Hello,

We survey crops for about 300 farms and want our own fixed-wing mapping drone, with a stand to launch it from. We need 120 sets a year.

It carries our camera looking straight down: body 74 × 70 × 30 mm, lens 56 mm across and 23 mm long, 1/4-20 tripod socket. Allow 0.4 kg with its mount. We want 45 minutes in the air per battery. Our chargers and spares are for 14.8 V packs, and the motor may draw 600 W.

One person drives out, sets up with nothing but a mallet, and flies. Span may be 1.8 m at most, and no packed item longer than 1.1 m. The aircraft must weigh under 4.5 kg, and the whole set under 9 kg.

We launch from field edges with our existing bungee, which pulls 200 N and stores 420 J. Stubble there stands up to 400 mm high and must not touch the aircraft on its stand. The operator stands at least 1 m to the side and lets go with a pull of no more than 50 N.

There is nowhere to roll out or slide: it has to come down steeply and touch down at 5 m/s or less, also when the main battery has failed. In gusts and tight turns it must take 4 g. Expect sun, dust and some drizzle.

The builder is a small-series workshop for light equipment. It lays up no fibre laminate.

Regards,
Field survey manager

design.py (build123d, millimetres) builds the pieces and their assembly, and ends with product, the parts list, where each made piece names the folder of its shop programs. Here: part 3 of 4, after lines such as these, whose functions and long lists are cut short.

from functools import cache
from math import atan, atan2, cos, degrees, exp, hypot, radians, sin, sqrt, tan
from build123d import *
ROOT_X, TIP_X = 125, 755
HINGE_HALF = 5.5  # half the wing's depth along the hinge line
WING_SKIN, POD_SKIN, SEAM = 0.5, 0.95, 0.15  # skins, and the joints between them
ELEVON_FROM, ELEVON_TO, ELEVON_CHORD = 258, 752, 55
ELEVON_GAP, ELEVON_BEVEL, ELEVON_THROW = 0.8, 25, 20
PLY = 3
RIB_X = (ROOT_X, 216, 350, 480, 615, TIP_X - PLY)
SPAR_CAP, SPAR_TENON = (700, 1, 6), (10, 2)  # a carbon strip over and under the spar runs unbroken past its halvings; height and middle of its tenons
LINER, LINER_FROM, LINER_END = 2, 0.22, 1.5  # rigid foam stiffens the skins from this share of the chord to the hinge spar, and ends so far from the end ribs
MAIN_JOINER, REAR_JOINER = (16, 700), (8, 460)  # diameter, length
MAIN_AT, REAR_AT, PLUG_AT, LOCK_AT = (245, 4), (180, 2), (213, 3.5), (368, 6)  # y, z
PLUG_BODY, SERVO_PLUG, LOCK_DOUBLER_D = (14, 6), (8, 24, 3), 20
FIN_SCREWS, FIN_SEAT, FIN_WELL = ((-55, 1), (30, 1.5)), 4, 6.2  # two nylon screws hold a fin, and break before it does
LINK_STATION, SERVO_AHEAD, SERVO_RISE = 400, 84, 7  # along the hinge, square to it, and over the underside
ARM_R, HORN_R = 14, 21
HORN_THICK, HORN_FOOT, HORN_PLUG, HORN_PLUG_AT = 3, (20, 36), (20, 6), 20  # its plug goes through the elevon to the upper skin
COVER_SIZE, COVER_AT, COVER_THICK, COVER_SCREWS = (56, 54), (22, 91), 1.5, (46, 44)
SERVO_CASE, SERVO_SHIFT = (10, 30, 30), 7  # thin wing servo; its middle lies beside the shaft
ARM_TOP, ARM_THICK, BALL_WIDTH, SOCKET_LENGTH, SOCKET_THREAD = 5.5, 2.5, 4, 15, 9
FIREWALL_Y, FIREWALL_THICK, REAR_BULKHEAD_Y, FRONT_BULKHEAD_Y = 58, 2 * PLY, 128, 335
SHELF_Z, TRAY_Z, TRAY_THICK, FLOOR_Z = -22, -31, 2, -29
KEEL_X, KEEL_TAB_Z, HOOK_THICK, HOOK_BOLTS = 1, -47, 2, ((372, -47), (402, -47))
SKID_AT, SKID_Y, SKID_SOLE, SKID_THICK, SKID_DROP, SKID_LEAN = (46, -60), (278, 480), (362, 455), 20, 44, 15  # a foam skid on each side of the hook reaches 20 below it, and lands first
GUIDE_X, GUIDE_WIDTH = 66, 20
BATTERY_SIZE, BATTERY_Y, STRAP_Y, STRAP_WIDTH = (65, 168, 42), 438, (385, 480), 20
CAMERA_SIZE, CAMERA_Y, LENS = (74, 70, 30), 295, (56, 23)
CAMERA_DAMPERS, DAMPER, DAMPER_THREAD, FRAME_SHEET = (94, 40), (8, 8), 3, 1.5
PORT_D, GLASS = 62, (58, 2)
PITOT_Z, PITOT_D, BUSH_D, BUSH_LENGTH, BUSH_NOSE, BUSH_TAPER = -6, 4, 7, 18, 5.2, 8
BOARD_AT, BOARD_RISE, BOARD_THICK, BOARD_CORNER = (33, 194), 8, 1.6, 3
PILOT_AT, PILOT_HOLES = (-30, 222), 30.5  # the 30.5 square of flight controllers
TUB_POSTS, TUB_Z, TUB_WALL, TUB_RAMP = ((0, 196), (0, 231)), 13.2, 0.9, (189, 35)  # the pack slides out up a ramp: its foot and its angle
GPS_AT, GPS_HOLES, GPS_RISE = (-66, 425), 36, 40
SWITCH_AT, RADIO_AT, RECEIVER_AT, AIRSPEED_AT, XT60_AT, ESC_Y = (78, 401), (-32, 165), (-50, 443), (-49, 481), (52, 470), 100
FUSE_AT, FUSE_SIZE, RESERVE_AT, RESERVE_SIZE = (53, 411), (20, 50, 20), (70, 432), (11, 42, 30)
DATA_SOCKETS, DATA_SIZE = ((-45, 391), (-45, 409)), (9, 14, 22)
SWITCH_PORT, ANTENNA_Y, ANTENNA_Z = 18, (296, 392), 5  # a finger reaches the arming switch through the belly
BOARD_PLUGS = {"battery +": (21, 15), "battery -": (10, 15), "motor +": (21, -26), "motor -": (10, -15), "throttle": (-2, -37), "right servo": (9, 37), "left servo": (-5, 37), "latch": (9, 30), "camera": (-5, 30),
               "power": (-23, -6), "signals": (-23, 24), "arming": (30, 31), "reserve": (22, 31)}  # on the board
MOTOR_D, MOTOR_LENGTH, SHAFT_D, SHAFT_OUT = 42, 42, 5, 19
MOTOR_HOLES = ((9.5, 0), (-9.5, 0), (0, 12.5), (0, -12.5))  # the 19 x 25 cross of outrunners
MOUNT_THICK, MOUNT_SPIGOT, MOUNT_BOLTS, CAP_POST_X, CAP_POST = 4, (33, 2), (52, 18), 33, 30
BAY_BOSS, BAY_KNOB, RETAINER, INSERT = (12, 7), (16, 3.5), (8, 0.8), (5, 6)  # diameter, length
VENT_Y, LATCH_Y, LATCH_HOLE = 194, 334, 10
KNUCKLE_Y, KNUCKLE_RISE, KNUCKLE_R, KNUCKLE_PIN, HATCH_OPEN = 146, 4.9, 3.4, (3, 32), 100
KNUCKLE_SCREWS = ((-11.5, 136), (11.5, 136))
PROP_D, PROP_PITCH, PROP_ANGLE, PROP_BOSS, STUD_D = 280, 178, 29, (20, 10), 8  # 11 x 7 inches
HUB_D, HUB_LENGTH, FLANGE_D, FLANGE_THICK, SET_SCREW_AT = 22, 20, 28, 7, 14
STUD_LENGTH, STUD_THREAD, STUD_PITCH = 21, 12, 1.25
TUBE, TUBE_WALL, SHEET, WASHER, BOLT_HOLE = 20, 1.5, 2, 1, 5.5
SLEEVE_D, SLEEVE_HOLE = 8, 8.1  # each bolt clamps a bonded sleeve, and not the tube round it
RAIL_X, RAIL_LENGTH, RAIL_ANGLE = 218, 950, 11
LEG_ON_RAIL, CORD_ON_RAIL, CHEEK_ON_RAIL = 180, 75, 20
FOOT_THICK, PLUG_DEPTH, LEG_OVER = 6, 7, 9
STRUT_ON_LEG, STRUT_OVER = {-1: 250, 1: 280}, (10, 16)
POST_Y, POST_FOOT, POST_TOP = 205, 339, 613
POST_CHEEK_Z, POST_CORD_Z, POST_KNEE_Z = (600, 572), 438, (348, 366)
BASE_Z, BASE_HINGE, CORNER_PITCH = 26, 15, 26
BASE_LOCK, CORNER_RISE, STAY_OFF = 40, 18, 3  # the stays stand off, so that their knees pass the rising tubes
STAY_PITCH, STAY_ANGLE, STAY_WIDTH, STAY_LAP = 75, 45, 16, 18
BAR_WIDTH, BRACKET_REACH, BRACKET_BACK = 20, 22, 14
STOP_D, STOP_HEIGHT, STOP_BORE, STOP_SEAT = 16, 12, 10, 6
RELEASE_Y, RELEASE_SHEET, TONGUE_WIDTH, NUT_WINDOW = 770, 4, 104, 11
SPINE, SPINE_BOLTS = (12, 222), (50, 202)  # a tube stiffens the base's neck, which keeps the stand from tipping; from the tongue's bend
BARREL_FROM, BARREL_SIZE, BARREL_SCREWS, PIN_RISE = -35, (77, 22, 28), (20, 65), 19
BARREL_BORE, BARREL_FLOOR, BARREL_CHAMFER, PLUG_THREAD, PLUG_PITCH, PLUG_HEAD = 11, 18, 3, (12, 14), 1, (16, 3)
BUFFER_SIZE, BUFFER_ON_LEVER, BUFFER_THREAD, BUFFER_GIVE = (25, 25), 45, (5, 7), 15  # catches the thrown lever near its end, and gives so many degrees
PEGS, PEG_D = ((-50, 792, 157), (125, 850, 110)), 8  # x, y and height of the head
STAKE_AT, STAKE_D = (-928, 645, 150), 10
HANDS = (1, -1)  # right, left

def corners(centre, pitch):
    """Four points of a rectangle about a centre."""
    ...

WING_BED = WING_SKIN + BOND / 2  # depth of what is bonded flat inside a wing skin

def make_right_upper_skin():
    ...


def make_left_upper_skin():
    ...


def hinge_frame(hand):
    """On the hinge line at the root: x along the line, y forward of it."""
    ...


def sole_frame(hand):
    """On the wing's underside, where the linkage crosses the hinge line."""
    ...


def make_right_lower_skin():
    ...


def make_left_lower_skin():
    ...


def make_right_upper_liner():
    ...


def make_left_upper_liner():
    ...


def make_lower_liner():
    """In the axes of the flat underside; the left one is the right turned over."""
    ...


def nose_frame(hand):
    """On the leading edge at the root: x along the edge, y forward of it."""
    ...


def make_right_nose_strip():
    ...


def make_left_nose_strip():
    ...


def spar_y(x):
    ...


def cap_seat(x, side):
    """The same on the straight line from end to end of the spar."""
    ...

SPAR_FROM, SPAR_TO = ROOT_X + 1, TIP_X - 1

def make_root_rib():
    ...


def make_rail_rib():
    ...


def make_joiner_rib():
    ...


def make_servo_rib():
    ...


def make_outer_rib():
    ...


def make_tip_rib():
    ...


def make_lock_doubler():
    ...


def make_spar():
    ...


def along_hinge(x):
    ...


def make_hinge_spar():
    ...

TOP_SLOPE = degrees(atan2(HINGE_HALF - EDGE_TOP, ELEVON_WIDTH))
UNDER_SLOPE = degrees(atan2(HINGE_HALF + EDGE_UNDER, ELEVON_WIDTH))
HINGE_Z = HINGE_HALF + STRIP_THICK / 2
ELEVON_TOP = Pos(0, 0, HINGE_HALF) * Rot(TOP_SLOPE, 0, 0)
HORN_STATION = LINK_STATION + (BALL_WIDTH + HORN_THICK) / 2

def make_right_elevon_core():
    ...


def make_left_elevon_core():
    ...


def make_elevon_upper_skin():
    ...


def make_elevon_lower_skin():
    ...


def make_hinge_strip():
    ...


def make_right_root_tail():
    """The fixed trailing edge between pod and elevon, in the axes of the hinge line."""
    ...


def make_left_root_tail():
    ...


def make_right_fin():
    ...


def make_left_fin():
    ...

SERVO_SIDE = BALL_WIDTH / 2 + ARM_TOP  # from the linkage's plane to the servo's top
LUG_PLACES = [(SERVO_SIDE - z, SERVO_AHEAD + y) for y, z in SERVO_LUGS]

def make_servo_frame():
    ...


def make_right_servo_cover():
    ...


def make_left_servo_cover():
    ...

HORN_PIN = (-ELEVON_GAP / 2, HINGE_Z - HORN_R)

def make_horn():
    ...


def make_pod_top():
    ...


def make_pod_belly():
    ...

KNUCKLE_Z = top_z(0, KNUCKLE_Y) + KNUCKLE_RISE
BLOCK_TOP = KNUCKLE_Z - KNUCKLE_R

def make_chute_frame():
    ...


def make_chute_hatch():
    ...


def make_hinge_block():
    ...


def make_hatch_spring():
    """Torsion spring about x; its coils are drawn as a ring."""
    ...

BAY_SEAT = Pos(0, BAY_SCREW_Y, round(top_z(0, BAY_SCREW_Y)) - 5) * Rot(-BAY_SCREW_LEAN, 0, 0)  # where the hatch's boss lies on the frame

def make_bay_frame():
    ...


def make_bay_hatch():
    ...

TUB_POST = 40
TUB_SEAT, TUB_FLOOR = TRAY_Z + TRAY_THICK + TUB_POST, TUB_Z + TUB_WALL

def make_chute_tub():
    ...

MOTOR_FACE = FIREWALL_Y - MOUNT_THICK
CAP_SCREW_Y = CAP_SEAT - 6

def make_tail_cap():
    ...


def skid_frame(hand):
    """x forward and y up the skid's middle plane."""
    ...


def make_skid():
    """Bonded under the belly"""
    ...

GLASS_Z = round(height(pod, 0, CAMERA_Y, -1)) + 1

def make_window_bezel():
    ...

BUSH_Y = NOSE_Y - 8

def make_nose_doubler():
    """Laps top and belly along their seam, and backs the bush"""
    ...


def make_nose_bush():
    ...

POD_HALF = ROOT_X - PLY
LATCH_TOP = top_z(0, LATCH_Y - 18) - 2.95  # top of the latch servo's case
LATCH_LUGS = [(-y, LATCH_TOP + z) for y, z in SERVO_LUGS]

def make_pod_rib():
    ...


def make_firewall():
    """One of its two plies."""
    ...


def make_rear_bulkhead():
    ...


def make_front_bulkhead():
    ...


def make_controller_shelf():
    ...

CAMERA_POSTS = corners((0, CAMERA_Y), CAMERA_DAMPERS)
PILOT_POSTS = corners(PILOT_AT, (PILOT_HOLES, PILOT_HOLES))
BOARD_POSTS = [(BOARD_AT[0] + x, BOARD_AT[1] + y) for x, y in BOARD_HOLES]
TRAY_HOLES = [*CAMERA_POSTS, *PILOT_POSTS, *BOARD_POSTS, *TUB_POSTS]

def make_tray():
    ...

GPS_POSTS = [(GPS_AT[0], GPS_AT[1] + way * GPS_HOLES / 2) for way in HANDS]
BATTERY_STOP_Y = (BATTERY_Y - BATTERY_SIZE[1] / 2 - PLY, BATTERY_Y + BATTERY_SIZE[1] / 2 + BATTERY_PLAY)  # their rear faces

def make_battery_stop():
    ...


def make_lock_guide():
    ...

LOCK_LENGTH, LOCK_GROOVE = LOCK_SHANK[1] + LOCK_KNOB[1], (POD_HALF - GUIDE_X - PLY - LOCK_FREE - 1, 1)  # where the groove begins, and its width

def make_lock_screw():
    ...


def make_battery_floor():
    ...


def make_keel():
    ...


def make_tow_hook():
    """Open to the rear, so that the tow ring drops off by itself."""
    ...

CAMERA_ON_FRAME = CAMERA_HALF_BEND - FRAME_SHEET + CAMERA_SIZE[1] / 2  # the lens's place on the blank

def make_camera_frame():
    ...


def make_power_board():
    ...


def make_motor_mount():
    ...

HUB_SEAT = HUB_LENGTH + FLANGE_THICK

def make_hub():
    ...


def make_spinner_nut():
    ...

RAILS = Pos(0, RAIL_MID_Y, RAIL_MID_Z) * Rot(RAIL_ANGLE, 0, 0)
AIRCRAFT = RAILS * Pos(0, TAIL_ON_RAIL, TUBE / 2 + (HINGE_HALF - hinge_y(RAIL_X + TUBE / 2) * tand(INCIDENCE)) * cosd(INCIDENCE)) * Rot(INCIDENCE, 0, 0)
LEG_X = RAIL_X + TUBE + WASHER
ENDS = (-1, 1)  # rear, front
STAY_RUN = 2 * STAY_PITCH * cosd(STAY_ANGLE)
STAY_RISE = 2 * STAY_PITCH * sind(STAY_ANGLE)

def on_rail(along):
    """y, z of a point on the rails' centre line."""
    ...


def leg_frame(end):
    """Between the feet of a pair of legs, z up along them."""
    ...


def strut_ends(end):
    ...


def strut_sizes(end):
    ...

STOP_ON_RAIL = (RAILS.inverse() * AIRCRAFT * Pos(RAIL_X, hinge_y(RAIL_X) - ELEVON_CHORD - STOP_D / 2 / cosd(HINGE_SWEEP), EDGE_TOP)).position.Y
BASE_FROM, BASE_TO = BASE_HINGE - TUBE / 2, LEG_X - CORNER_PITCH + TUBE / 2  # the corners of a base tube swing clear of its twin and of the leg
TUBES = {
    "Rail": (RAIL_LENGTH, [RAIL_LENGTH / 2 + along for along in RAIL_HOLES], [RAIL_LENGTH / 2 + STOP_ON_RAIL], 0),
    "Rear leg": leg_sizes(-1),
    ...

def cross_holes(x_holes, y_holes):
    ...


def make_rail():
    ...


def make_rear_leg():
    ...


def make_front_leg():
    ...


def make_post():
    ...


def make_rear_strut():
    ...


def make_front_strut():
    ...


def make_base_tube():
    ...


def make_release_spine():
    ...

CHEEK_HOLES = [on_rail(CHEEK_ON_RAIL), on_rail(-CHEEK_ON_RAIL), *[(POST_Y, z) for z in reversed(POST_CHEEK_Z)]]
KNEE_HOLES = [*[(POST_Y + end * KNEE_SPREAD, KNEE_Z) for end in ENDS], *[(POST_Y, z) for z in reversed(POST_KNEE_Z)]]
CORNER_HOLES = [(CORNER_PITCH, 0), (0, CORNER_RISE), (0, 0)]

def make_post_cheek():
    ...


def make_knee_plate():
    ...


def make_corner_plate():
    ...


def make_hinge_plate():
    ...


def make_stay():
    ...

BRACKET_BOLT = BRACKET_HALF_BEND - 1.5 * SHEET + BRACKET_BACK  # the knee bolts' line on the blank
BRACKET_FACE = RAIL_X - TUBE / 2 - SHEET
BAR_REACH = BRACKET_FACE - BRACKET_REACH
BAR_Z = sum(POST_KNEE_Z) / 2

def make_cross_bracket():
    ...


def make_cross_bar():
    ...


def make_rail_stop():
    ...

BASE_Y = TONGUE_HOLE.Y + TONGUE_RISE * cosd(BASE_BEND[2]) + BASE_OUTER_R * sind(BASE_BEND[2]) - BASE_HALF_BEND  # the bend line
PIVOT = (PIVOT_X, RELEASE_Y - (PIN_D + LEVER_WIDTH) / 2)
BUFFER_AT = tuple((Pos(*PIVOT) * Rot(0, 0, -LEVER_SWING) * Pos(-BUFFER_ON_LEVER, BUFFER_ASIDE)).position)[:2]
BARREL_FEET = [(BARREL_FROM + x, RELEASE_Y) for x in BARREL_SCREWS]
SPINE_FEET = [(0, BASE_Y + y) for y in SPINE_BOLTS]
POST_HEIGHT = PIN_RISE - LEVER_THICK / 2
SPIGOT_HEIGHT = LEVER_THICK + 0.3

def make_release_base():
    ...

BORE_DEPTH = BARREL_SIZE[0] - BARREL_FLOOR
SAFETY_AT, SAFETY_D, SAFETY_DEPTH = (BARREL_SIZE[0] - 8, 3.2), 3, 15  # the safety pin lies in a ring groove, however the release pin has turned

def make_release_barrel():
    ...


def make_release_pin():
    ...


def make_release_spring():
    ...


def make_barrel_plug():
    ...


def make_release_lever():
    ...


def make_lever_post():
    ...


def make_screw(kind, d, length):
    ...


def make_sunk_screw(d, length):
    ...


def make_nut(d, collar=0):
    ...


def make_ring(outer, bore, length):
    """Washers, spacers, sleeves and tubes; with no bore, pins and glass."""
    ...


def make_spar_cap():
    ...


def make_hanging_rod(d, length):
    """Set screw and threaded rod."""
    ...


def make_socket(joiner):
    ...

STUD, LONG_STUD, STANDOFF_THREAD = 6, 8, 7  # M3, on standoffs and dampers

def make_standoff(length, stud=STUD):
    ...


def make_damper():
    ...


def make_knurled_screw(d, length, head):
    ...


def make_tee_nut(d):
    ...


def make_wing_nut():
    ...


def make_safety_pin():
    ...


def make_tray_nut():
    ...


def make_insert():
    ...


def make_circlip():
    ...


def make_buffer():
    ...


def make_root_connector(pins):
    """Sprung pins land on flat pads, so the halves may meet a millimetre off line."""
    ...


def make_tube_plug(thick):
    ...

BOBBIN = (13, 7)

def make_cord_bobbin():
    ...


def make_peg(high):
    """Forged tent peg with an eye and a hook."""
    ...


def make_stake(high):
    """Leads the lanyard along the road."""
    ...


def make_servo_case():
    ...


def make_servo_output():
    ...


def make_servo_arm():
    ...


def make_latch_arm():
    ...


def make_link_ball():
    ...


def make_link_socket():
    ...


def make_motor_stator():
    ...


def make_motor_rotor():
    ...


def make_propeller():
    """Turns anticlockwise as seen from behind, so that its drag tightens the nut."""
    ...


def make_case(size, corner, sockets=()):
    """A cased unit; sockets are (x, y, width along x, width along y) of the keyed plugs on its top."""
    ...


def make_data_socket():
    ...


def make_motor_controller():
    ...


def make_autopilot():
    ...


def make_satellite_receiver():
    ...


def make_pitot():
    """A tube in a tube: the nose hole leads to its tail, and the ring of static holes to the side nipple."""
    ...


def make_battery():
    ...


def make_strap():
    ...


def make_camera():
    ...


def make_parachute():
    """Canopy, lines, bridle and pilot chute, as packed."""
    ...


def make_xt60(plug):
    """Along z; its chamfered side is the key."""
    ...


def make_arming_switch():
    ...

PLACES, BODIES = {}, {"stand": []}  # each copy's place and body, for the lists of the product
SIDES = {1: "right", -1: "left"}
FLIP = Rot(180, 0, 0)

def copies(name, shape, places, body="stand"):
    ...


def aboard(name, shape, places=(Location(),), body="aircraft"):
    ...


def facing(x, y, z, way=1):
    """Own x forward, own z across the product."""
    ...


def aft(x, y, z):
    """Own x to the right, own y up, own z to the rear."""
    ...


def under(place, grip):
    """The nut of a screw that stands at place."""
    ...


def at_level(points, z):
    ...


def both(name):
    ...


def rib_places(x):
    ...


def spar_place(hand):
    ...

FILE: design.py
def cap_place(hand, side):
    root, tip = (Vector(hand * x, spar_y(x), cap_seat(x, side) + side * SPAR_CAP[1] / 2) for x in (SPAR_FROM, SPAR_TO))
    return Plane((root + tip) / 2, tip - root, (tip - root).cross(Vector(0, 0, 1))).location


def liner_place(hand):
    return sole_frame(hand) * Pos(0, 0, WING_BED + LINER / 2) * Rot(0, 90 - 90 * hand, 0) * Pos(0, 0, -LINER / 2)


def skin_place(hand, z, slope, outward):
    """A flat skin of the elevon, whose outer face passes the hinge line at z; the left one is the right turned over."""
    face = hinge_frame(hand) * Pos(0, 0, z) * Rot(slope, 0, 0) * Pos(0, 0, -outward * WING_SKIN / 2)
    return face * Rot(0, 90 - 90 * hand, 0) * Pos(0, 0, -WING_SKIN / 2)


def servo_place(hand):
    return sole_frame(hand) * Pos(hand * SERVO_SIDE, SERVO_AHEAD, SERVO_RISE) * Rot(0, -90 * hand, 0)


def servo_plug_place(hand):
    """On the servo's back, so that it comes out with the cover."""
    return sole_frame(hand) * Pos(hand * (SERVO_SIDE + SERVO_CASE[2] / 2), SERVO_AHEAD + SERVO_SHIFT, SERVO_RISE + SERVO_CASE[0] / 2)


def arm_place(hand):
    return servo_place(hand) * Rot(0, 0, 90 + 90 * hand)


def ball_places(hand):
    """On the servo's arm and on the horn."""
    return arm_place(hand) * Pos(ARM_R, 0, SERVO_SIDE), hinge_frame(hand) * Pos(hand * LINK_STATION, *HORN_PIN) * Rot(0, -90 * hand, 0)


def socket_places(hand):
    a, b = ball_places(hand)
    return [Plane(p.position, q.position - p.position, Plane(a).z_dir).location for p, q in ((a, b), (b, a))]


def pushrod_place(hand):
    a, b = socket_places(hand)
    return a * Pos(((a.position - b.position).length - PUSHROD) / 2, 0, 0) * Rot(0, -90, 0)


def strut_place(hand, end):
    knee, leg = strut_ends(end)
    way = (leg - knee).normalized()
    return Plane(knee + Vector(hand * RAIL_X, 0, 0) - way * STRUT_OVER[0], (1, 0, 0), way).location


PUSHROD, LOCK_COLLAR = 70, 1.2
LATCH_SERVO = Pos(0, LATCH_Y, LATCH_TOP) * Rot(0, 0, 90)
LATCH_ARM = LATCH_SERVO * Rot(0, 0, 180)
MOTOR = aft(0, MOTOR_FACE, 0)
ROTOR = MOTOR * Rot(0, 0, -PROP_ANGLE)
HUB = ROTOR * Pos(0, 0, MOTOR_LENGTH)
TRAY_TOP, FLOOR_TOP = TRAY_Z + TRAY_THICK, FLOOR_Z + PLY
DAMPED_Z, BOARD_Z = TRAY_TOP + DAMPER[1], TRAY_TOP + BOARD_RISE
CAMERA_Z = DAMPED_Z + FRAME_SHEET
PITOT_Y = BUSH_Y - 9
ANTENNAS = [facing(-POD_HALF, y, ANTENNA_Z) for y in ANTENNA_Y]
RELEASE_Z = RELEASE_SHEET + PIN_RISE
SAFETY_TOP = (BARREL_FROM + SAFETY_AT[0], RELEASE_Y + SAFETY_AT[1], RELEASE_SHEET + BARREL_SIZE[2])
HALF_FRAMES = [leg_frame(end) * Rot(0, 0, turn) for end in ENDS for turn in (0, 180)]  # each pair of legs is one half, twice
STAY_TOP, STAY_KNEE, STAY_FOOT = [(k * STAY_RUN / 2 - LEG_X, BASE_Z + STAY_RISE - k * STAY_RISE / 2) for k in range(3)]
FACE, STAY_FACE = TUBE / 2, TUBE / 2 + STAY_OFF
BAR_Y = POST_Y - BRACKET_BACK
PIVOTS = [(hand, *point) for hand in HANDS for end in ENDS for point in (on_rail(end * LEG_ON_RAIL), tuple(strut_ends(end)[1])[1:])]
CORD_POINTS = [on_rail(-CORD_ON_RAIL), (POST_Y, POST_CORD_Z), on_rail(CORD_ON_RAIL)]
BOBBIN_PLACES = [facing(hand * (RAIL_X + FACE), y, z, hand) for hand in HANDS for y, z in CORD_POINTS]
STOP_PLACES = [RAILS * Pos(hand * RAIL_X, STOP_ON_RAIL, FACE) for hand in HANDS]
POST_TOP_PLACE = Pos(*PIVOT, RELEASE_SHEET + POST_HEIGHT + SPIGOT_HEIGHT)
TUBE_PLACES = {
    "Rail": [RAILS * Pos(hand * RAIL_X, -RAIL_LENGTH / 2, 0) * Rot(-90, 0, 0) for hand in HANDS],
    "Rear leg": [leg_frame(-1) * Pos(hand * LEG_X, 0, FOOT_THICK) for hand in HANDS],
    "Front leg": [leg_frame(1) * Pos(hand * LEG_X, 0, FOOT_THICK) for hand in HANDS],
    "Post": [Pos(hand * RAIL_X, POST_Y, POST_FOOT) for hand in HANDS],
    "Rear strut": [strut_place(hand, -1) for hand in HANDS],
    "Front strut": [strut_place(hand, 1) for hand in HANDS],
    "Base tube": [half * Pos(-BASE_FROM, 0, BASE_Z) * Rot(0, -90, 0) for half in HALF_FRAMES],
    "Release spine": [Pos(0, BASE_Y + SPINE[0], RELEASE_SHEET + FACE) * Rot(-90, 0, 0)],
}

# Sleeves, washers, bolts and nuts of the stand
BOLT_LENGTHS, NUT_REACH = {"Short bolt": 12, "Plate bolt": 30, "Stand bolt": 35, "Pivot bolt": 50}, 6
FITTINGS = {}


def fitting(name, place):
    """Notes the place of one more copy, and gives its name."""
    FITTINGS.setdefault(name, []).append(place)
    return f"{name}-{len(FITTINGS[name])}"


def bolt(face, grip, at_head=0, at_nut=0, nut="Stand nut", size=None):
    """The shortest bolt for this grip and its nut, with a washer wherever one of them would bear on a tube."""
    head, whole = face * Pos(0, 0, WASHER * at_head), grip + WASHER * (at_head + at_nut)
    size = size or next(name for name, length in BOLT_LENGTHS.items() if length >= whole + NUT_REACH)
    return [fitting(*part) for part in (*[("Stand washer", face)] * at_head, (size, head), *[("Stand washer", under(face, grip))] * at_nut, (nut, under(head, whole)))]


SLEEVES = {f"{tube}-{k}": [fitting("Sleeve", place * across * Pos(0, 0, -FACE)) for across in cross_holes(*TUBES[tube][1:3])] for tube, places in TUBE_PLACES.items() for k, place in enumerate(places, 1)}
PIVOT_WASHERS = [fitting("Stand washer", facing(hand * (RAIL_X + FACE), y, z, hand)) for hand, y, z in PIVOTS]
PIVOT_BOLTS = [bolt(facing(hand * (RAIL_X - FACE), y, z, -hand), 2 * TUBE + WASHER, 1, 1) for hand, y, z in PIVOTS]
SIDE_BOLTS = [[bolt(facing(hand * (RAIL_X + FACE + SHEET), y, z, hand), TUBE + SHEET * (3 if z in POST_KNEE_Z else 2)) for y, z in (*CHEEK_HOLES, *KNEE_HOLES)] for hand in HANDS]
CORNER_BOLTS = [[bolt(half * aft(x - LEG_X, -FACE - SHEET, BASE_Z + z), TUBE + 2 * SHEET) for x, z in CORNER_HOLES] for half in HALF_FRAMES]
STAY_BOLTS = [[*[bolt(half * aft(x, -STAY_FACE - SHEET * plies, z), TUBE + STAY_OFF + SHEET * plies, 0, 1) for (x, z), plies in ((STAY_TOP, 1), (STAY_FOOT, 2))],
               bolt(half * aft(STAY_KNEE[0], -STAY_FACE, STAY_KNEE[1]) * FLIP, 2 * SHEET, nut="Wing nut", size="Knee bolt")] for half in HALF_FRAMES]
HINGE_BOLTS = [[bolt(leg_frame(end) * aft(hand * BASE_HINGE, -FACE - SHEET, BASE_Z), TUBE + 2 * SHEET) for hand in HANDS] for end in ENDS]
LOCK_BOLTS = [[bolt(leg_frame(end) * aft(hand * BASE_LOCK, -FACE - SHEET, BASE_Z), TUBE + 2 * SHEET + RELEASE_SHEET * (end > 0), nut="Wing nut") for hand in HANDS] for end in ENDS]
SPINE_SCREWS = [bolt(Pos(x, y, 0) * FLIP, RELEASE_SHEET + TUBE, 0, 1, size="Spine screw") for x, y in SPINE_FEET]
BOBBIN_BOLTS = [bolt(place * Pos(0, 0, BOBBIN[1]), BOBBIN[1] + TUBE, 0, 1) for place in BOBBIN_PLACES]
STOP_BOLTS = [bolt(place * Pos(0, 0, STOP_SEAT), STOP_SEAT + TUBE, 0, 1) for place in STOP_PLACES]
BAR_BOLTS = [bolt(aft(x, BAR_Y - back * SHEET, BAR_Z), plies * SHEET, nut="Stand nut" if x else "Wing nut") for x, back, plies in ((BAR_REACH, 1.5, 2), (-BAR_REACH, 0.5, 2), (0, 1.5, 3))]
STAY_SPACERS = [half * aft(x, -FACE, z) for half in HALF_FRAMES for x, z in (STAY_TOP, STAY_FOOT)]
SPACERS = [*[half * aft(STAY_FOOT[0], -STAY_FACE, STAY_FOOT[1]) for half in HALF_FRAMES], aft(0, BAR_Y + SHEET / 2, BAR_Z)]

# Screws of the aircraft
MOUNT_SCREWS = [aft(x, MOTOR_FACE, z) for x, z in corners((0, 0), MOUNT_BOLTS)]
HOOK_SCREWS = [facing(KEEL_X - HOOK_THICK, y, z, -1) for y, z in HOOK_BOLTS]
LATCH_SCREWS = [aft(x, LATCH_Y - 1, z) for x, z in LATCH_LUGS]
LINK_SCREWS = [(ball * Pos(0, 0, BALL_WIDTH / 2), BALL_WIDTH + plate) for hand in HANDS for ball, plate in zip(ball_places(hand), (ARM_THICK, HORN_THICK))]
LINK_SOCKETS = [place for hand in HANDS for place in socket_places(hand)]
DAMPER_SCREWS = [*at_level(CAMERA_POSTS, CAMERA_Z), *at_level(PILOT_POSTS, DAMPED_Z + 1.6)]
DECK_SCREWS = [*at_level(BOARD_POSTS, BOARD_Z + BOARD_THICK), *at_level(TUB_POSTS, TUB_SEAT + 1.2), *at_level(GPS_POSTS, FLOOR_TOP + GPS_RISE + 1.6)]
LOCK_SCREWS = [facing(hand * POD_HALF, *LOCK_AT, -hand) for hand in HANDS]
FIN_SCREW_PLACES = [facing(hand * (TIP_X + FIN_SEAT), y, z, hand) for hand in HANDS for y, z in FIN_SCREWS]
SERVO_SCREWS = [sole_frame(hand) * place for hand in HANDS for place in (*[Pos(hand * x, y, SERVO_RISE + 1) for x, y in LUG_PLACES], *[Pos(hand * x, y, 0) * FLIP for x, y in corners(COVER_AT, COVER_SCREWS)])]
LINK_BODIES = [f"{SIDES[hand]} {name}" for hand in HANDS for name in ("servo arm", "elevon")]
ROD_BODIES = [body for body in both("pushrod") for _ in ENDS]
OUTPUT_BODIES = [*both("servo arm"), "latch"]
OUTPUT_PLACES = [*map(arm_place, HANDS), LATCH_ARM]


# ---------------------------------------------------------------- words for the product
def made(name, material, finish):
    return {name: {"folder": name.lower().replace(" ", "_"), "material": material, "finish": finish}}


def made_of(material, finish, *names):
    return {key: value for name in names for key, value in made(name, material, finish).items()}


def unit(bought, material, finish, grams, *threads):
    return {"bought": bought, "material": material, "finish": finish, "grams": grams, **({"threads": list(threads)} if threads else {})}

def thread(male, d, start, end, pitch=None):
    return {"male": male, "d": d, "pitch": pitch or {2: 0.4, 3: 0.5, 4: 0.7, 5: 0.8, 8: STUD_PITCH}[d], "from": list(start), "to": list(end)}


def stud_threads(length, depth, stud=STUD):
    return thread(True, 3, (0, 0, 0), (0, 0, -stud)), thread(False, 3, (0, 0, length), (0, 0, length - depth))


def named(name, *numbers):
    """These copies of a piece, or all of them."""
    return [f"{name}-{k}" for k in numbers] if numbers else [copy for copy in PLACES if copy.rpartition("-")[0] == name]


def joined(first, others, how="glue"):
    return [[first, other, how] for other in others]


def spot(place):
    return list((AIRCRAFT * place).position)


def heading(x, y, z, frame=AIRCRAFT):
    return list((frame * Pos(x, y, z)).position - frame.position)


def put(what, way=None, travel=60):
    return {"put": [what] if isinstance(what, str) else what, **({"from": list(way), "travel": travel} if way else {})}


def fitted(names, way=1, travel=60):
    """Each of these copies comes along its own axis: a screw or nut from its top, or with way -1 from below."""
    return [put(name, heading(0, 0, way, PLACES[name]), travel) for name in names]


def bolted(bolts):
    return fitted([copy for parts in bolts for copy in parts])


def group(name, *steps):
    return {"group": name, "steps": list(steps)}


def cable(d, colour, points, first=None, last=None, frame=AIRCRAFT, body="aircraft"):
    """Through these points; first and last are its directions at the ends."""
    points = [Vector(point) for point in points]
    ways = [points[1] - points[0], *[(b - a).normalized() + (c - b).normalized() for a, b, c in zip(points, points[1:], points[2:])], points[-1] - points[-2]]
    ways[0], ways[-1] = Vector(first or ways[0]), Vector(last or ways[-1])
    bodies = [body] * len(points) if isinstance(body, str) else body
    return {"d": d, "finish": colour, "through": [[on, list((frame * Pos(point)).position), heading(*way.normalized(), frame)] for on, point, way in zip(bodies, points, ways)]}


def servo_lead(across, points, first, last):
    """Three cores side by side: return, 6 V and pulse."""
    return [cable(1.1, colour, [Vector(point) + Vector(across) * 1.1 * k for point in points], first, last) for k, colour in enumerate(("brown plastic", "red plastic", "orange plastic"), -1)]


def twin_lead(across, points, first, last):
    """Two cores side by side."""
    return [cable(1.3, colour, [Vector(point) + Vector(across) * 0.65 * k for point in points], first, last) for k, colour in zip(HANDS, ("red plastic", "black plastic"))]


def on_board(plug, rise=0):
    return BOARD_AT[0] + BOARD_PLUGS[plug][0], BOARD_AT[1] + BOARD_PLUGS[plug][1], BOARD_Z + BOARD_THICK + rise


def on_pilot(x, y, rise=0):
    return PILOT_AT[0] + x, PILOT_AT[1] + y, DAMPED_Z + 6 + rise


def wing_lead(hand):
    """From the root to the servo's plug, with slack to draw the cover out, and on to the servo."""
    plug, outward = servo_plug_place(hand), Vector(heading(hand, 0, 0, hinge_frame(hand)))
    ahead = Vector(heading(0, 1, 0, plug))
    front, rear = [(plug * Pos(0, way * SERVO_PLUG[1] / 2, SERVO_PLUG[2] / 2)).position for way in HANDS]
    run = [(hand * x, y, z) for x, y, z in ((ROOT_X + 11, *PLUG_AT), (RIB_X[1], *PLUG_AT), (RIB_X[2], 185, 4), (RIB_X[3], 135, 4))]
    slack, tail = [[(sole_frame(hand) * Pos(hand * x, y, z)).position for x, y, z in points] for points in (((10, 150, 13), (50, 150, 13), (46, 128, 13), (26, 118, 13)), ((28, 71, 13), (42, 72, 12.5), (47, 79, 10)))]
    end = (servo_place(hand) * Pos(0, -1, -SERVO_CASE[2])).position
    return [*servo_lead((0, 0, 1), [*run, *slack, front], (hand, 0, 0), -ahead), *servo_lead((0, 0, 1), [rear, *tail, end], -ahead, -outward)]


def panel_joins(hand):
    k, side = HANDS.index(hand) + 1, SIDES[hand].capitalize()
    ribs = [f"{rib} rib-{k}" for rib in ("Root", "Rail", "Joiner", "Servo", "Outer", "Tip")]
    caps, liners = named("Spar cap", 2 * k - 1, 2 * k), (f"{side} upper liner-1", f"Lower liner-{k}")
    return [*[join for skin, cap, liner in zip(("upper", "lower"), caps, liners) for join in joined(f"{side} {skin} skin-1", [ribs[0], ribs[-1], cap, liner, f"{side} nose strip-1", f"Hinge spar-{k}"])],
            *[join for liner in liners for join in joined(liner, ribs[1:-1])],
            *joined(f"Spar-{k}", [*ribs, *caps]), *joined(f"Main socket-{k}", ribs[:3]), *joined(f"Rear socket-{k}", ribs[:2]),
            [ribs[0], f"Wing plug-{k}", "glue"], *joined(f"Lock doubler-{k}", [ribs[0], f"Tee nut-{k}"]), *joined(ribs[-1], named("Fin nut", 2 * k - 1, 2 * k)),
            [f"Hinge spar-{k}", f"{side} root tail-1", "glue"], [f"{side} lower skin-1", f"Servo frame-{k}", "glue"],
            *joined(f"{side} elevon core-1", [f"Elevon upper skin-{k}", f"Elevon lower skin-{k}"]), *joined(f"Horn-{k}", [f"Elevon lower skin-{k}", f"{side} elevon core-1", f"Elevon upper skin-{k}"]),
            *joined(f"Hinge strip-{k}", [f"Elevon upper skin-{k}", f"{side} upper skin-1"])]


def panel_steps(hand):
    k, side = HANDS.index(hand) + 1, SIDES[hand].capitalize()
    up, out, inward = heading(0, 0, 1), (hand, 0, 0), (-hand, 0, 0)
    below, above, behind, beside = [heading(*way, AIRCRAFT * sole_frame(hand)) for way in ((0, 0, -1), (0, 0, 1), (0, -1, 0), (-hand, 0, 0))]
    rod = heading(0, 0, -1, PLACES[f"Pushrod-{k}"])
    return [
        group(f"{side} root", put(f"Root rib-{k}"), put([f"Lock doubler-{k}", f"Wing plug-{k}"], out, 25), put(f"Tee nut-{k}", out, 25)),
        group(f"{side} tip", put(f"Tip rib-{k}"), *fitted(named("Fin nut", 2 * k - 1, 2 * k), travel=20)),
        group(f"{side} elevon", put(f"{side} elevon core-1"), put(f"Elevon upper skin-{k}", up, 20), put(f"Elevon lower skin-{k}", below, 20), put(f"Horn-{k}", heading(0, 0, -1, AIRCRAFT * hinge_frame(hand) * ELEVON_TOP), 30)),
        group(f"{side} servo", put([f"Servo case-{k}", f"Servo output-{k}"]), *fitted([f"Servo arm-{k}", f"Arm screw-{k}", f"Servo plug-{k}"], travel=20)),
        group(f"{side} cover", put(f"{side} servo cover-1"), put(f"@{side} servo", above, 40), *fitted(named("Servo screw", *range(7 * k - 6, 7 * k - 3)), travel=25)),
        group(f"{side} link", put([f"Link socket-{2 * k - 1}", f"Link ball-{2 * k - 1}"]), put(f"Pushrod-{k}", rod, 20), put(named("Jam nut", 2 * k - 1, 2 * k), rod, PUSHROD),
              put([f"Link socket-{2 * k}", f"Link ball-{2 * k}"], rod, 20)),
        group(f"{side} panel", put(f"{side} lower skin-1"), put([f"Servo frame-{k}", f"Lower liner-{k}", f"Spar cap-{2 * k}", f"Hinge spar-{k}", f"{side} nose strip-1"], up), put(f"Spar-{k}", up),
              put(f"@{side} root", inward), put(f"@{side} tip", out),
              put([f"{rib} rib-{k}" for rib in ("Rail", "Joiner", "Servo", "Outer")], up), put([f"Main socket-{k}", f"Rear socket-{k}"], inward, 260),
              put([f"Spar cap-{2 * k - 1}", f"{side} upper liner-1"], up), put(f"{side} upper skin-1", up), put(f"{side} root tail-1", behind), put(f"{side} fin-1", out),
              *fitted(named("Fin screw", 2 * k - 1, 2 * k)), put(f"@{side} elevon", behind), put(f"Hinge strip-{k}", up, 40),
              put(f"@{side} cover", below), *fitted(named("Servo screw", *range(7 * k - 3, 7 * k + 1)), travel=25), put(f"@{side} link", beside, 20),
              *fitted([*named("Link screw", 2 * k - 1, 2 * k), *named("Link nut", 2 * k - 1, 2 * k)], travel=20)),
    ]


def frame_steps(end):
    """A pair of legs with its base tubes and stays."""
    n = ENDS.index(end)
    a, b, leg, frame = 2 * n + 1, 2 * n + 2, "Rear leg" if end < 0 else "Front leg", leg_frame(end)
    back, front = heading(0, -1, 0, frame), heading(0, 1, 0, frame)
    steps = [put(f"Hinge plate-{a}"), *[put(f"@sleeved Base tube-{k}", front) for k in (a, b)], put(f"Hinge plate-{b}", front), *bolted(HINGE_BOLTS[n]),
             *([put("@release", front)] if end > 0 else []), *bolted(LOCK_BOLTS[n])]
    for k, hand, face, other in ((a, -1, back, front), (b, 1, front, back)):
        number = HANDS.index(hand) + 1
        steps += [put(f"@sleeved {leg}-{number}", (hand, 0, 0)), *fitted([f"Foot-{2 * n + number}"], -1, 30), put(f"Corner plate-{2 * k - 1}", face), put(f"Corner plate-{2 * k}", other),
                  *bolted(CORNER_BOLTS[k - 1]), put(named("Stay spacer", 2 * k - 1, 2 * k), face), put([f"Stay-{2 * k - 1}", f"Spacer-{k}"], face), put(f"Stay-{2 * k}", face), *bolted(STAY_BOLTS[k - 1])]
    return group(f"{leg}s", *steps)


def side_steps(hand):
    """A rail with its post and struts."""
    k, out, inward = HANDS.index(hand) + 1, (hand, 0, 0), (-hand, 0, 0)
    return group(f"{SIDES[hand]} side", put(f"@sleeved Rail-{k}"), *fitted(named("End plug", 2 * k - 1, 2 * k), -1, 30), put(f"Post cheek-{2 * k - 1}", out), put(f"@sleeved Post-{k}", inward), put(f"Post cheek-{2 * k}", inward),
                 *bolted(SIDE_BOLTS[k - 1][:4]), put(f"Knee plate-{2 * k - 1}", out), *[put(f"@sleeved {strut} strut-{k}", inward) for strut in ("Rear", "Front")], put(f"Knee plate-{2 * k}", inward),
                 put(f"Cross bracket-{k}", inward), *bolted(SIDE_BOLTS[k - 1][4:]), *fitted(named("End plug", 3 + 2 * k, 4 + 2 * k), -1, 30),
                 *fitted([*named("Cord bobbin", 3 * k - 2, 3 * k - 1, 3 * k), f"Rail stop-{k}"]), *bolted([*BOBBIN_BOLTS[3 * k - 3:3 * k], STOP_BOLTS[k - 1]]))


def elevon_joints(hand):
    side, axis = SIDES[hand], heading(1, 0, 0, AIRCRAFT * hinge_frame(hand))
    return [{"name": f"{side} elevon", "type": "hinge", "on": "aircraft", "moves": f"{side} elevon", "at": spot(hinge_frame(hand) * Pos(hand * LINK_STATION, -ELEVON_GAP / 2, HINGE_Z)), "axis": axis,
             "range": [-ELEVON_THROW, ELEVON_THROW], "flexes": f"Hinge strip-{HANDS.index(hand) + 1}"},
            {"name": f"{side} servo", "type": "hinge", "on": "aircraft", "moves": f"{side} servo arm", "at": spot(servo_place(hand)), "axis": axis},
            {"name": f"{side} link", "type": "hinge", "on": f"{side} servo arm", "moves": f"{side} pushrod", "at": spot(ball_places(hand)[0]), "axis": axis}]


if __name__ == "__main__":
    assembly = Compound(children=[
        *copies("Rail", make_rail(), TUBE_PLACES["Rail"]),  # Rail
        *copies("Rear leg", make_rear_leg(), TUBE_PLACES["Rear leg"]),  # Rear leg
        *copies("Front leg", make_front_leg(), TUBE_PLACES["Front leg"]),  # Front leg
        *copies("Post", make_post(), TUBE_PLACES["Post"]),  # Post
        *copies("Rear strut", make_rear_strut(), TUBE_PLACES["Rear strut"]),  # Rear strut
        *copies("Front strut", make_front_strut(), TUBE_PLACES["Front strut"]),  # Front strut
        *copies("Base tube", make_base_tube(), TUBE_PLACES["Base tube"]),  # Base tube
        *copies("Post cheek", make_post_cheek(), [facing(hand * (RAIL_X + way * (FACE + SHEET / 2)) - SHEET / 2, *CHEEK_HOLES[2]) for hand in HANDS for way in HANDS]),  # Post cheek
        *copies("Knee plate", make_knee_plate(), [facing(hand * (RAIL_X + way * (FACE + SHEET / 2)) - SHEET / 2, *KNEE_HOLES[2]) for hand in HANDS for way in HANDS]),  # Knee plate
        *copies("Corner plate", make_corner_plate(), [half * aft(-LEG_X, y, BASE_Z) for half in HALF_FRAMES for y in (-FACE, FACE + SHEET)]),  # Corner plate
        *copies("Hinge plate", make_hinge_plate(), [leg_frame(end) * aft(0, y, BASE_Z) for end in ENDS for y in (-FACE, FACE + SHEET)]),  # Hinge plate
        *copies("Stay", make_stay(), [half * aft(x, y, z) * Rot(0, 0, turn - STAY_ANGLE) for half in HALF_FRAMES for (x, z), y, turn in ((STAY_TOP, -STAY_FACE, 0), (STAY_FOOT, -STAY_FACE - SHEET, 180))]),  # Stay
        *copies("Cross bracket", make_cross_bracket(), [Pos(hand * BRACKET_FACE, POST_Y - BRACKET_BOLT, BAR_Z) * Rot(0, -90 * hand, 0) for hand in HANDS]),  # Cross bracket
        *copies("Cross bar", make_cross_bar(), [Pos(0, BAR_Y, BAR_Z) * Rot(0, 0, turn) * aft(0, -SHEET / 2, 0) for turn in (0, 180)]),  # Cross bar
        *copies("Rail stop", make_rail_stop(), STOP_PLACES),  # Rail stop
        *copies("Foot", make_tube_plug(FOOT_THICK), [*TUBE_PLACES["Rear leg"], *TUBE_PLACES["Front leg"]]),  # Foot
        *copies("End plug", make_tube_plug(2), [*[rail * end for rail in TUBE_PLACES["Rail"] for end in (Location(), Pos(0, 0, RAIL_LENGTH) * FLIP)], *[strut_place(hand, end) * Pos(0, 0, strut_sizes(end)[0]) * FLIP for hand in HANDS for end in ENDS]]),  # End plug
        *copies("Cord bobbin", make_cord_bobbin(), BOBBIN_PLACES),  # Cord bobbin
        *copies("Spacer", make_ring(12, 5.3, SHEET), SPACERS),  # Spacer
        *copies("Stay spacer", make_ring(12, 5.3, STAY_OFF), STAY_SPACERS),  # Stay spacer
        *copies("Sleeve", make_ring(SLEEVE_D, 5.3, TUBE), FITTINGS["Sleeve"]),  # Sleeve
        *copies("Stand washer", make_ring(10, 5.3, WASHER), FITTINGS["Stand washer"]),  # Stand washer
        *copies("Short bolt", make_screw("cap", 5, BOLT_LENGTHS["Short bolt"]), FITTINGS["Short bolt"]),  # Short bolt
        *copies("Plate bolt", make_screw("cap", 5, BOLT_LENGTHS["Plate bolt"]), FITTINGS["Plate bolt"]),  # Plate bolt
        *copies("Stand bolt", make_screw("cap", 5, BOLT_LENGTHS["Stand bolt"]), FITTINGS["Stand bolt"]),  # Stand bolt
        *copies("Pivot bolt", make_screw("cap", 5, BOLT_LENGTHS["Pivot bolt"]), FITTINGS["Pivot bolt"]),  # Pivot bolt
        *copies("Stand nut", make_nut(5), FITTINGS["Stand nut"]),  # Stand nut
        *copies("Knee bolt", make_screw("button", 5, 12), FITTINGS["Knee bolt"]),  # Knee bolt
        *copies("Wing nut", make_wing_nut(), FITTINGS["Wing nut"]),  # Wing nut
        *copies("Release base", make_release_base(), [Pos(0, BASE_Y, 0)]),  # Release base
        *copies("Release spine", make_release_spine(), TUBE_PLACES["Release spine"]),  # Release spine
        *copies("Spine screw", make_sunk_screw(5, 35), FITTINGS["Spine screw"]),  # Spine screw
        *copies("Release barrel", make_release_barrel(), [Pos(BARREL_FROM, RELEASE_Y, RELEASE_SHEET)]),  # Release barrel
        *copies("Release pin", make_release_pin(), [Pos(BARREL_FROM + BORE_DEPTH, RELEASE_Y, RELEASE_Z) * Rot(0, 90, 0)], "release pin"),  # Release pin
        *copies("Safety pin", make_safety_pin(), [Pos(*SAFETY_TOP)], "safety pin"),  # Safety pin
        *copies("Release spring", make_release_spring(), [facing(BARREL_FROM + PLUG_THREAD[1], RELEASE_Y, RELEASE_Z)]),  # Release spring
        *copies("Barrel plug", make_barrel_plug(), [facing(BARREL_FROM, RELEASE_Y, RELEASE_Z)]),  # Barrel plug
        *copies("Release lever", make_release_lever(), [Pos(*PIVOT, RELEASE_SHEET + POST_HEIGHT)], "release lever"),  # Release lever
        *copies("Lever post", make_lever_post(), [Pos(*PIVOT, RELEASE_SHEET)]),  # Lever post
        *copies("Barrel screw", make_sunk_screw(4, 10), [Pos(x, y, 0) * FLIP for x, y in BARREL_FEET]),  # Barrel screw
        *copies("Post screw", make_sunk_screw(4, 35), [Pos(*PIVOT, 0) * FLIP]),  # Post screw
        *copies("Post washer", make_ring(12, 4.3, 1), [POST_TOP_PLACE]),  # Post washer
        *copies("Post nut", make_nut(4), [POST_TOP_PLACE * Pos(0, 0, 1)]),  # Post nut
        *copies("Buffer", make_buffer(), [Pos(*BUFFER_AT, RELEASE_SHEET)]),  # Buffer
        *copies("Buffer screw", make_sunk_screw(BUFFER_THREAD[0], 10), [Pos(*BUFFER_AT, 0) * FLIP]),  # Buffer screw
        *copies("Long peg", make_peg(PEGS[0][2]), [Pos(*PEGS[0])]),  # Long peg
        *copies("Short peg", make_peg(PEGS[1][2]), [Pos(*PEGS[1])]),  # Short peg
        *copies("Stake", make_stake(STAKE_AT[2]), [Pos(*STAKE_AT)]),  # Stake
        *aboard("Pod top", make_pod_top()),  # Pod top
        *aboard("Pod belly", make_pod_belly()),  # Pod belly
        *aboard("Tail cap", make_tail_cap()),  # Tail cap
        *aboard("Pod rib", make_pod_rib(), rib_places(POD_HALF)),  # Pod rib
        *aboard("Firewall", make_firewall(), [aft(0, FIREWALL_Y + y, 0) for y in (PLY, FIREWALL_THICK)]),  # Firewall
        *aboard("Rear bulkhead", make_rear_bulkhead(), [aft(0, REAR_BULKHEAD_Y + PLY, 0)]),  # Rear bulkhead
        *aboard("Front bulkhead", make_front_bulkhead(), [aft(0, FRONT_BULKHEAD_Y + PLY, 0)]),  # Front bulkhead
        *aboard("Controller shelf", make_controller_shelf(), [Pos(0, 0, SHELF_Z)]),  # Controller shelf
        *aboard("Tray", make_tray(), [Pos(0, 0, TRAY_Z)]),  # Tray
        *aboard("Battery floor", make_battery_floor(), [Pos(0, 0, FLOOR_Z)]),  # Battery floor
        *aboard("Battery stop", make_battery_stop(), [aft(0, y + PLY, FLOOR_TOP) for y in BATTERY_STOP_Y]),  # Battery stop
        *aboard("Keel", make_keel(), [facing(KEEL_X, 0, 0)]),  # Keel
        *aboard("Tow hook", make_tow_hook(), [facing(KEEL_X - HOOK_THICK, 0, 0)]),  # Tow hook
        *aboard("Hook screw", make_screw("cap", 4, 12), HOOK_SCREWS),  # Hook screw
        *aboard("Hook washer", make_ring(12, 4.3, 1), [under(place, HOOK_THICK + PLY) for place in HOOK_SCREWS]),  # Hook washer
        *aboard("Hook nut", make_nut(4), [under(place, HOOK_THICK + PLY + 1) for place in HOOK_SCREWS]),  # Hook nut
        *aboard("Main sleeve", make_ring(MAIN_JOINER[0] + 2, MAIN_JOINER[0] + 0.1, 2 * ROOT_X), [facing(-ROOT_X, *MAIN_AT)]),  # Main sleeve
        *aboard("Rear sleeve", make_ring(REAR_JOINER[0] + 2, REAR_JOINER[0] + 0.1, 2 * ROOT_X), [facing(-ROOT_X, *REAR_AT)]),  # Rear sleeve
        *aboard("Main joiner", make_ring(MAIN_JOINER[0], MAIN_JOINER[0] - 2, MAIN_JOINER[1]), [facing(-MAIN_JOINER[1] / 2, *MAIN_AT)]),  # Main joiner
        *aboard("Rear joiner", make_ring(REAR_JOINER[0], REAR_JOINER[0] - 2, REAR_JOINER[1]), [facing(-REAR_JOINER[1] / 2, *REAR_AT)]),  # Rear joiner
        *aboard("Wing socket", make_root_connector(False), [facing(hand * ROOT_X, *PLUG_AT, -hand) for hand in HANDS]),  # Wing socket
        *aboard("Lock guide", make_lock_guide(), [facing(hand * GUIDE_X, LOCK_AT[0], FLOOR_TOP) * Pos(0, 0, PLY * (hand - 1) / 2) for hand in HANDS]),  # Lock guide
        *aboard("Lock screw", make_lock_screw(), LOCK_SCREWS),  # Lock screw
        *aboard("Lock clip", make_circlip(), [place * Pos(0, 0, LOCK_GROOVE[0]) for place in LOCK_SCREWS]),  # Lock clip
        *aboard("Skid", make_skid(), [skid_frame(hand) * Pos(0, 0, -SKID_THICK / 2) for hand in HANDS]),  # Skid
        *aboard("Chute frame", make_chute_frame()),  # Chute frame
        *aboard("Chute tub", make_chute_tub()),  # Chute tub
        *aboard("Parachute", make_parachute(), body="parachute"),  # Parachute
        *aboard("Chute hatch", make_chute_hatch(), body="hatch"),  # Chute hatch
        *aboard("Hinge block", make_hinge_block()),  # Hinge block
        *aboard("Hinge pin", make_ring(KNUCKLE_PIN[0], 0, KNUCKLE_PIN[1]), [facing(-KNUCKLE_PIN[1] / 2, KNUCKLE_Y, KNUCKLE_Z)]),  # Hinge pin
        *aboard("Hatch spring", make_hatch_spring(), [Pos(0, KNUCKLE_Y, KNUCKLE_Z)]),  # Hatch spring
        *aboard("Block screw", make_screw("pan", 2.2, 9.5), at_level(KNUCKLE_SCREWS, BLOCK_TOP)),  # Block screw
        *aboard("Latch arm", make_latch_arm(), [LATCH_ARM], "latch"),  # Latch arm
        *aboard("Latch screw", make_screw("cap", 2, 8), LATCH_SCREWS),  # Latch screw
        *aboard("Latch nut", make_nut(2, LOCK_COLLAR), [under(place, 2 + PLY) for place in LATCH_SCREWS]),  # Latch nut
        *aboard("Bay frame", make_bay_frame()),  # Bay frame
        *aboard("Bay hatch", make_bay_hatch()),  # Bay hatch
        *aboard("Bay insert", make_insert(), [BAY_SEAT]),  # Bay insert
        *aboard("Bay screw", make_knurled_screw(4, 12, BAY_KNOB), [BAY_SEAT * Pos(0, 0, BAY_BOSS[1])]),  # Bay screw
        *aboard("Bay retainer", make_ring(RETAINER[0], 4, RETAINER[1]), [BAY_SEAT * Pos(0, 0, 0.5)]),  # Bay retainer
        *aboard("Battery", make_battery(), [Pos(0, BATTERY_Y, FLOOR_TOP)]),  # Battery
        *aboard("Strap", make_strap(), [Pos(0, y, FLOOR_TOP) for y in STRAP_Y]),  # Strap
        *aboard("Battery socket", make_xt60(False), [Pos(*XT60_AT, FLOOR_TOP) * Rot(0, 0, 180) * Rot(90, 0, 0)]),  # Battery socket
        *aboard("Battery plug", make_xt60(True), [Pos(*XT60_AT, FLOOR_TOP) * Rot(0, 0, 180) * Rot(90, 0, 0)]),  # Battery plug
        *aboard("Main fuse", make_case(FUSE_SIZE, 3), [Pos(*FUSE_AT, FLOOR_TOP)]),  # Main fuse
        *aboard("Reserve battery", make_case(RESERVE_SIZE, 5, [(0, -12, 5, 7)]), [Pos(*RESERVE_AT, FLOOR_TOP)]),  # Reserve battery
        *aboard("Data socket", make_data_socket(), at_level(DATA_SOCKETS, FLOOR_TOP)),  # Data socket
        *aboard("Arming switch", make_arming_switch(), [Pos(*SWITCH_AT, FLOOR_Z) * FLIP]),  # Arming switch
        *aboard("Switch nut", make_nut(7), [Pos(*SWITCH_AT, FLOOR_Z) * FLIP]),  # Switch nut
        *aboard("Power board", make_power_board(), [Pos(*BOARD_AT, BOARD_Z)]),  # Power board
        *aboard("Autopilot", make_autopilot(), [Pos(*PILOT_AT, DAMPED_Z)]),  # Autopilot
        *aboard("Radio", make_case((28, 48, 10), 2, [(0, 19, 11, 5)]), [Pos(*RADIO_AT, TRAY_TOP)]),  # Radio
        *aboard("Receiver", make_case((22, 34, 8), 2, [(0, -13, 8, 4)]), [Pos(*RECEIVER_AT, FLOOR_TOP)]),  # Receiver
        *aboard("Radio antenna", make_case((70, 10, 1), 1), [ANTENNAS[0]]),  # Radio antenna
        *aboard("Receiver antenna", make_case((30, 8, 1), 1), [ANTENNAS[1]]),  # Receiver antenna
        *aboard("Airspeed sensor", make_case((18, 22, 8), 1, [(-3, -7, 8, 4)]), [Pos(*AIRSPEED_AT, FLOOR_TOP)]),  # Airspeed sensor
        *aboard("Satellite receiver", make_satellite_receiver(), [Pos(*GPS_AT, FLOOR_TOP + GPS_RISE)]),  # Satellite receiver
        *aboard("Nose doubler", make_nose_doubler()),  # Nose doubler
        *aboard("Nose bush", make_nose_bush(), [Pos(0, BUSH_Y, PITOT_Z) * Rot(-90, 0, 0)]),  # Nose bush
        *aboard("Pitot", make_pitot(), [Pos(0, PITOT_Y, PITOT_Z) * Rot(-90, 0, 0)]),  # Pitot
        *aboard("Camera", make_camera(), [Pos(0, CAMERA_Y, CAMERA_Z)]),  # Camera
        *aboard("Camera frame", make_camera_frame(), [Pos(0, CAMERA_Y - CAMERA_ON_FRAME, DAMPED_Z)]),  # Camera frame
        *aboard("Camera screw", make_knurled_screw(6.35, 6, (12, 3)), [aft(0, CAMERA_Y - CAMERA_SIZE[1] / 2 - FRAME_SHEET, CAMERA_Z + CAMERA_SIZE[2] / 2)]),  # Camera screw
        *aboard("Window bezel", make_window_bezel()),  # Window bezel
        *aboard("Window", make_ring(GLASS[0], 0, GLASS[1]), [Pos(0, CAMERA_Y, GLASS_Z)]),  # Window
        *aboard("Damper", make_damper(), at_level((*CAMERA_POSTS, *PILOT_POSTS), TRAY_TOP)),  # Damper
        *aboard("Board standoff", make_standoff(BOARD_RISE), at_level(BOARD_POSTS, TRAY_TOP)),  # Board standoff
        *aboard("Tub standoff", make_standoff(TUB_POST), at_level(TUB_POSTS, TRAY_TOP)),  # Tub standoff
        *aboard("Mast standoff", make_standoff(GPS_RISE, LONG_STUD), at_level(GPS_POSTS, FLOOR_TOP)),  # Mast standoff
        *aboard("Long standoff", make_standoff(CAP_POST, LONG_STUD), [aft(hand * CAP_POST_X, MOTOR_FACE, 0) for hand in HANDS]),  # Long standoff
        *aboard("Damper screw", make_screw("button", 3, 4), DAMPER_SCREWS),  # Damper screw
        *aboard("Deck screw", make_screw("button", 3, 6), DECK_SCREWS),  # Deck screw
        *aboard("Deck nut", make_nut(3), [place * FLIP for place in at_level(GPS_POSTS, FLOOR_Z)]),  # Deck nut
        *aboard("Tray nut", make_tray_nut(), [place * FLIP for place in at_level(TRAY_HOLES, TRAY_Z)]),  # Tray nut
        *aboard("Motor controller", make_motor_controller(), [Pos(0, ESC_Y, SHELF_Z + PLY)]),  # Motor controller
        *aboard("Motor mount", make_motor_mount(), [aft(0, FIREWALL_Y, 0)]),  # Motor mount
        *aboard("Motor stator", make_motor_stator(), [MOTOR]),  # Motor stator
        *aboard("Motor rotor", make_motor_rotor(), [ROTOR], "propeller"),  # Motor rotor
        *aboard("Motor screw", make_screw("cap", 3, 10), [aft(x, FIREWALL_Y + MOUNT_SPIGOT[1], z) * FLIP for x, z in MOTOR_HOLES]),  # Motor screw
        *aboard("Mount screw", make_screw("cap", 3, 12), MOUNT_SCREWS),  # Mount screw
        *aboard("Mount nut", make_tee_nut(3), [under(place, MOUNT_THICK + FIREWALL_THICK) for place in MOUNT_SCREWS]),  # Mount nut
        *aboard("Cap screw", make_screw("button", 3, 12), [aft(hand * CAP_POST_X, CAP_SCREW_Y, 0) for hand in HANDS]),  # Cap screw
        *aboard("Hub", make_hub(), [HUB], "propeller"),  # Hub
        *aboard("Set screw", make_hanging_rod(4, 8), [HUB * Pos(SHAFT_D / 2 - 0.5 + 8, 0, SET_SCREW_AT) * Rot(0, 90, 0)], "propeller"),  # Set screw
        *aboard("Propeller", make_propeller(), [HUB * Pos(0, 0, HUB_SEAT)], "propeller"),  # Propeller
        *aboard("Propeller washer", make_ring(16, 8.4, 1.6), [HUB * Pos(0, 0, HUB_SEAT + PROP_BOSS[1])], "propeller"),  # Propeller washer
        *aboard("Spinner nut", make_spinner_nut(), [HUB * Pos(0, 0, HUB_SEAT + PROP_BOSS[1] + 1.6)], "propeller"),  # Spinner nut
        *aboard("Right upper skin", make_right_upper_skin()),  # Right upper skin
        *aboard("Right lower skin", make_right_lower_skin()),  # Right lower skin
        *aboard("Left upper skin", make_left_upper_skin()),  # Left upper skin
        *aboard("Left lower skin", make_left_lower_skin()),  # Left lower skin
        *aboard("Right upper liner", make_right_upper_liner()),  # Right upper liner
        *aboard("Left upper liner", make_left_upper_liner()),  # Left upper liner
        *aboard("Lower liner", make_lower_liner(), map(liner_place, HANDS)),  # Lower liner
        *aboard("Right nose strip", make_right_nose_strip(), [nose_frame(1)]),  # Right nose strip
        *aboard("Left nose strip", make_left_nose_strip(), [nose_frame(-1)]),  # Left nose strip
        *aboard("Right fin", make_right_fin()),  # Right fin
        *aboard("Left fin", make_left_fin()),  # Left fin
        *aboard("Fin screw", make_screw("cap", 3, 10), FIN_SCREW_PLACES),  # Fin screw

        *aboard("Fin nut", make_tee_nut(3), [under(place, FIN_SEAT + PLY) for place in FIN_SCREW_PLACES]),  # Fin nut
        *aboard("Right root tail", make_right_root_tail(), [hinge_frame(1)]),  # Right root tail
        *aboard("Left root tail", make_left_root_tail(), [hinge_frame(-1)]),  # Left root tail
        *aboard("Root rib", make_root_rib(), rib_places(RIB_X[0])),  # Root rib
        *aboard("Rail rib", make_rail_rib(), rib_places(RIB_X[1])),  # Rail rib
        *aboard("Joiner rib", make_joiner_rib(), rib_places(RIB_X[2])),  # Joiner rib
        *aboard("Servo rib", make_servo_rib(), rib_places(RIB_X[3])),  # Servo rib
        *aboard("Outer rib", make_outer_rib(), rib_places(RIB_X[4])),  # Outer rib
        *aboard("Tip rib", make_tip_rib(), rib_places(RIB_X[5])),  # Tip rib
        *aboard("Spar", make_spar(), [spar_place(hand) for hand in HANDS]),  # Spar
        *aboard("Spar cap", make_spar_cap(), [cap_place(hand, side) for hand in HANDS for side in HANDS]),  # Spar cap
        *aboard("Hinge spar", make_hinge_spar(), [hinge_frame(hand) * Rot(0, 90 - 90 * hand, 0) for hand in HANDS]),  # Hinge spar
        *aboard("Main socket", make_socket(MAIN_JOINER), [facing(hand * ROOT_X, *MAIN_AT, hand) for hand in HANDS]),  # Main socket
        *aboard("Rear socket", make_socket(REAR_JOINER), [facing(hand * ROOT_X, *REAR_AT, hand) for hand in HANDS]),  # Rear socket
        *aboard("Lock doubler", make_lock_doubler(), [facing(hand * (ROOT_X + PLY), *LOCK_AT, hand) for hand in HANDS]),  # Lock doubler
        *aboard("Tee nut", make_tee_nut(4), [facing(hand * (ROOT_X + 2 * PLY), *LOCK_AT, hand) for hand in HANDS]),  # Tee nut
        *aboard("Wing plug", make_root_connector(True), [facing(hand * ROOT_X, *PLUG_AT, hand) for hand in HANDS]),  # Wing plug
        *aboard("Right elevon core", make_right_elevon_core(), [hinge_frame(1)], "right elevon"),  # Right elevon core
        *aboard("Left elevon core", make_left_elevon_core(), [hinge_frame(-1)], "left elevon"),  # Left elevon core
        *aboard("Elevon upper skin", make_elevon_upper_skin(), [skin_place(hand, HINGE_HALF, TOP_SLOPE, 1) for hand in HANDS], both("elevon")),  # Elevon upper skin
        *aboard("Elevon lower skin", make_elevon_lower_skin(), [skin_place(hand, -HINGE_HALF, -UNDER_SLOPE, -1) for hand in HANDS], both("elevon")),  # Elevon lower skin
        *aboard("Hinge strip", make_hinge_strip(), [hinge_frame(hand) * Pos(hand * along_hinge((ELEVON_FROM + ELEVON_TO) / 2), 0, HINGE_HALF + 0.04) * Rot(TOP_SLOPE, 0, 0) for hand in HANDS]),  # Hinge strip
        *aboard("Horn", make_horn(), [hinge_frame(hand) * Pos(hand * HORN_STATION, 0, 0) for hand in HANDS], both("elevon")),  # Horn
        *aboard("Servo frame", make_servo_frame(), [sole_frame(hand) * Pos(hand * COVER_AT[0], COVER_AT[1], 0) for hand in HANDS]),  # Servo frame
        *aboard("Right servo cover", make_right_servo_cover(), [sole_frame(1)]),  # Right servo cover
        *aboard("Left servo cover", make_left_servo_cover(), [sole_frame(-1)]),  # Left servo cover
        *aboard("Servo screw", make_screw("pan", 2.2, 6.5), SERVO_SCREWS),  # Servo screw
        *aboard("Servo case", make_servo_case(), [*map(servo_place, HANDS), LATCH_SERVO]),  # Servo case
        *aboard("Servo plug", make_case(SERVO_PLUG, 0.5), map(servo_plug_place, HANDS)),  # Servo plug
        *aboard("Servo output", make_servo_output(), OUTPUT_PLACES, OUTPUT_BODIES),  # Servo output
        *aboard("Servo arm", make_servo_arm(), OUTPUT_PLACES[:2], OUTPUT_BODIES),  # Servo arm
        *aboard("Arm screw", make_screw("button", 3, 6), [place * Pos(0, 0, ARM_TOP) for place in OUTPUT_PLACES], OUTPUT_BODIES),  # Arm screw
        *aboard("Link ball", make_link_ball(), [place for hand in HANDS for place in ball_places(hand)], LINK_BODIES),  # Link ball
        *aboard("Link socket", make_link_socket(), LINK_SOCKETS, ROD_BODIES),  # Link socket
        *aboard("Pushrod", make_hanging_rod(2, PUSHROD), [pushrod_place(hand) for hand in HANDS], both("pushrod")),  # Pushrod
        *aboard("Jam nut", make_nut(2), [place * Pos(SOCKET_LENGTH, 0, 0) * Rot(0, 90, 0) for place in LINK_SOCKETS], ROD_BODIES),  # Jam nut
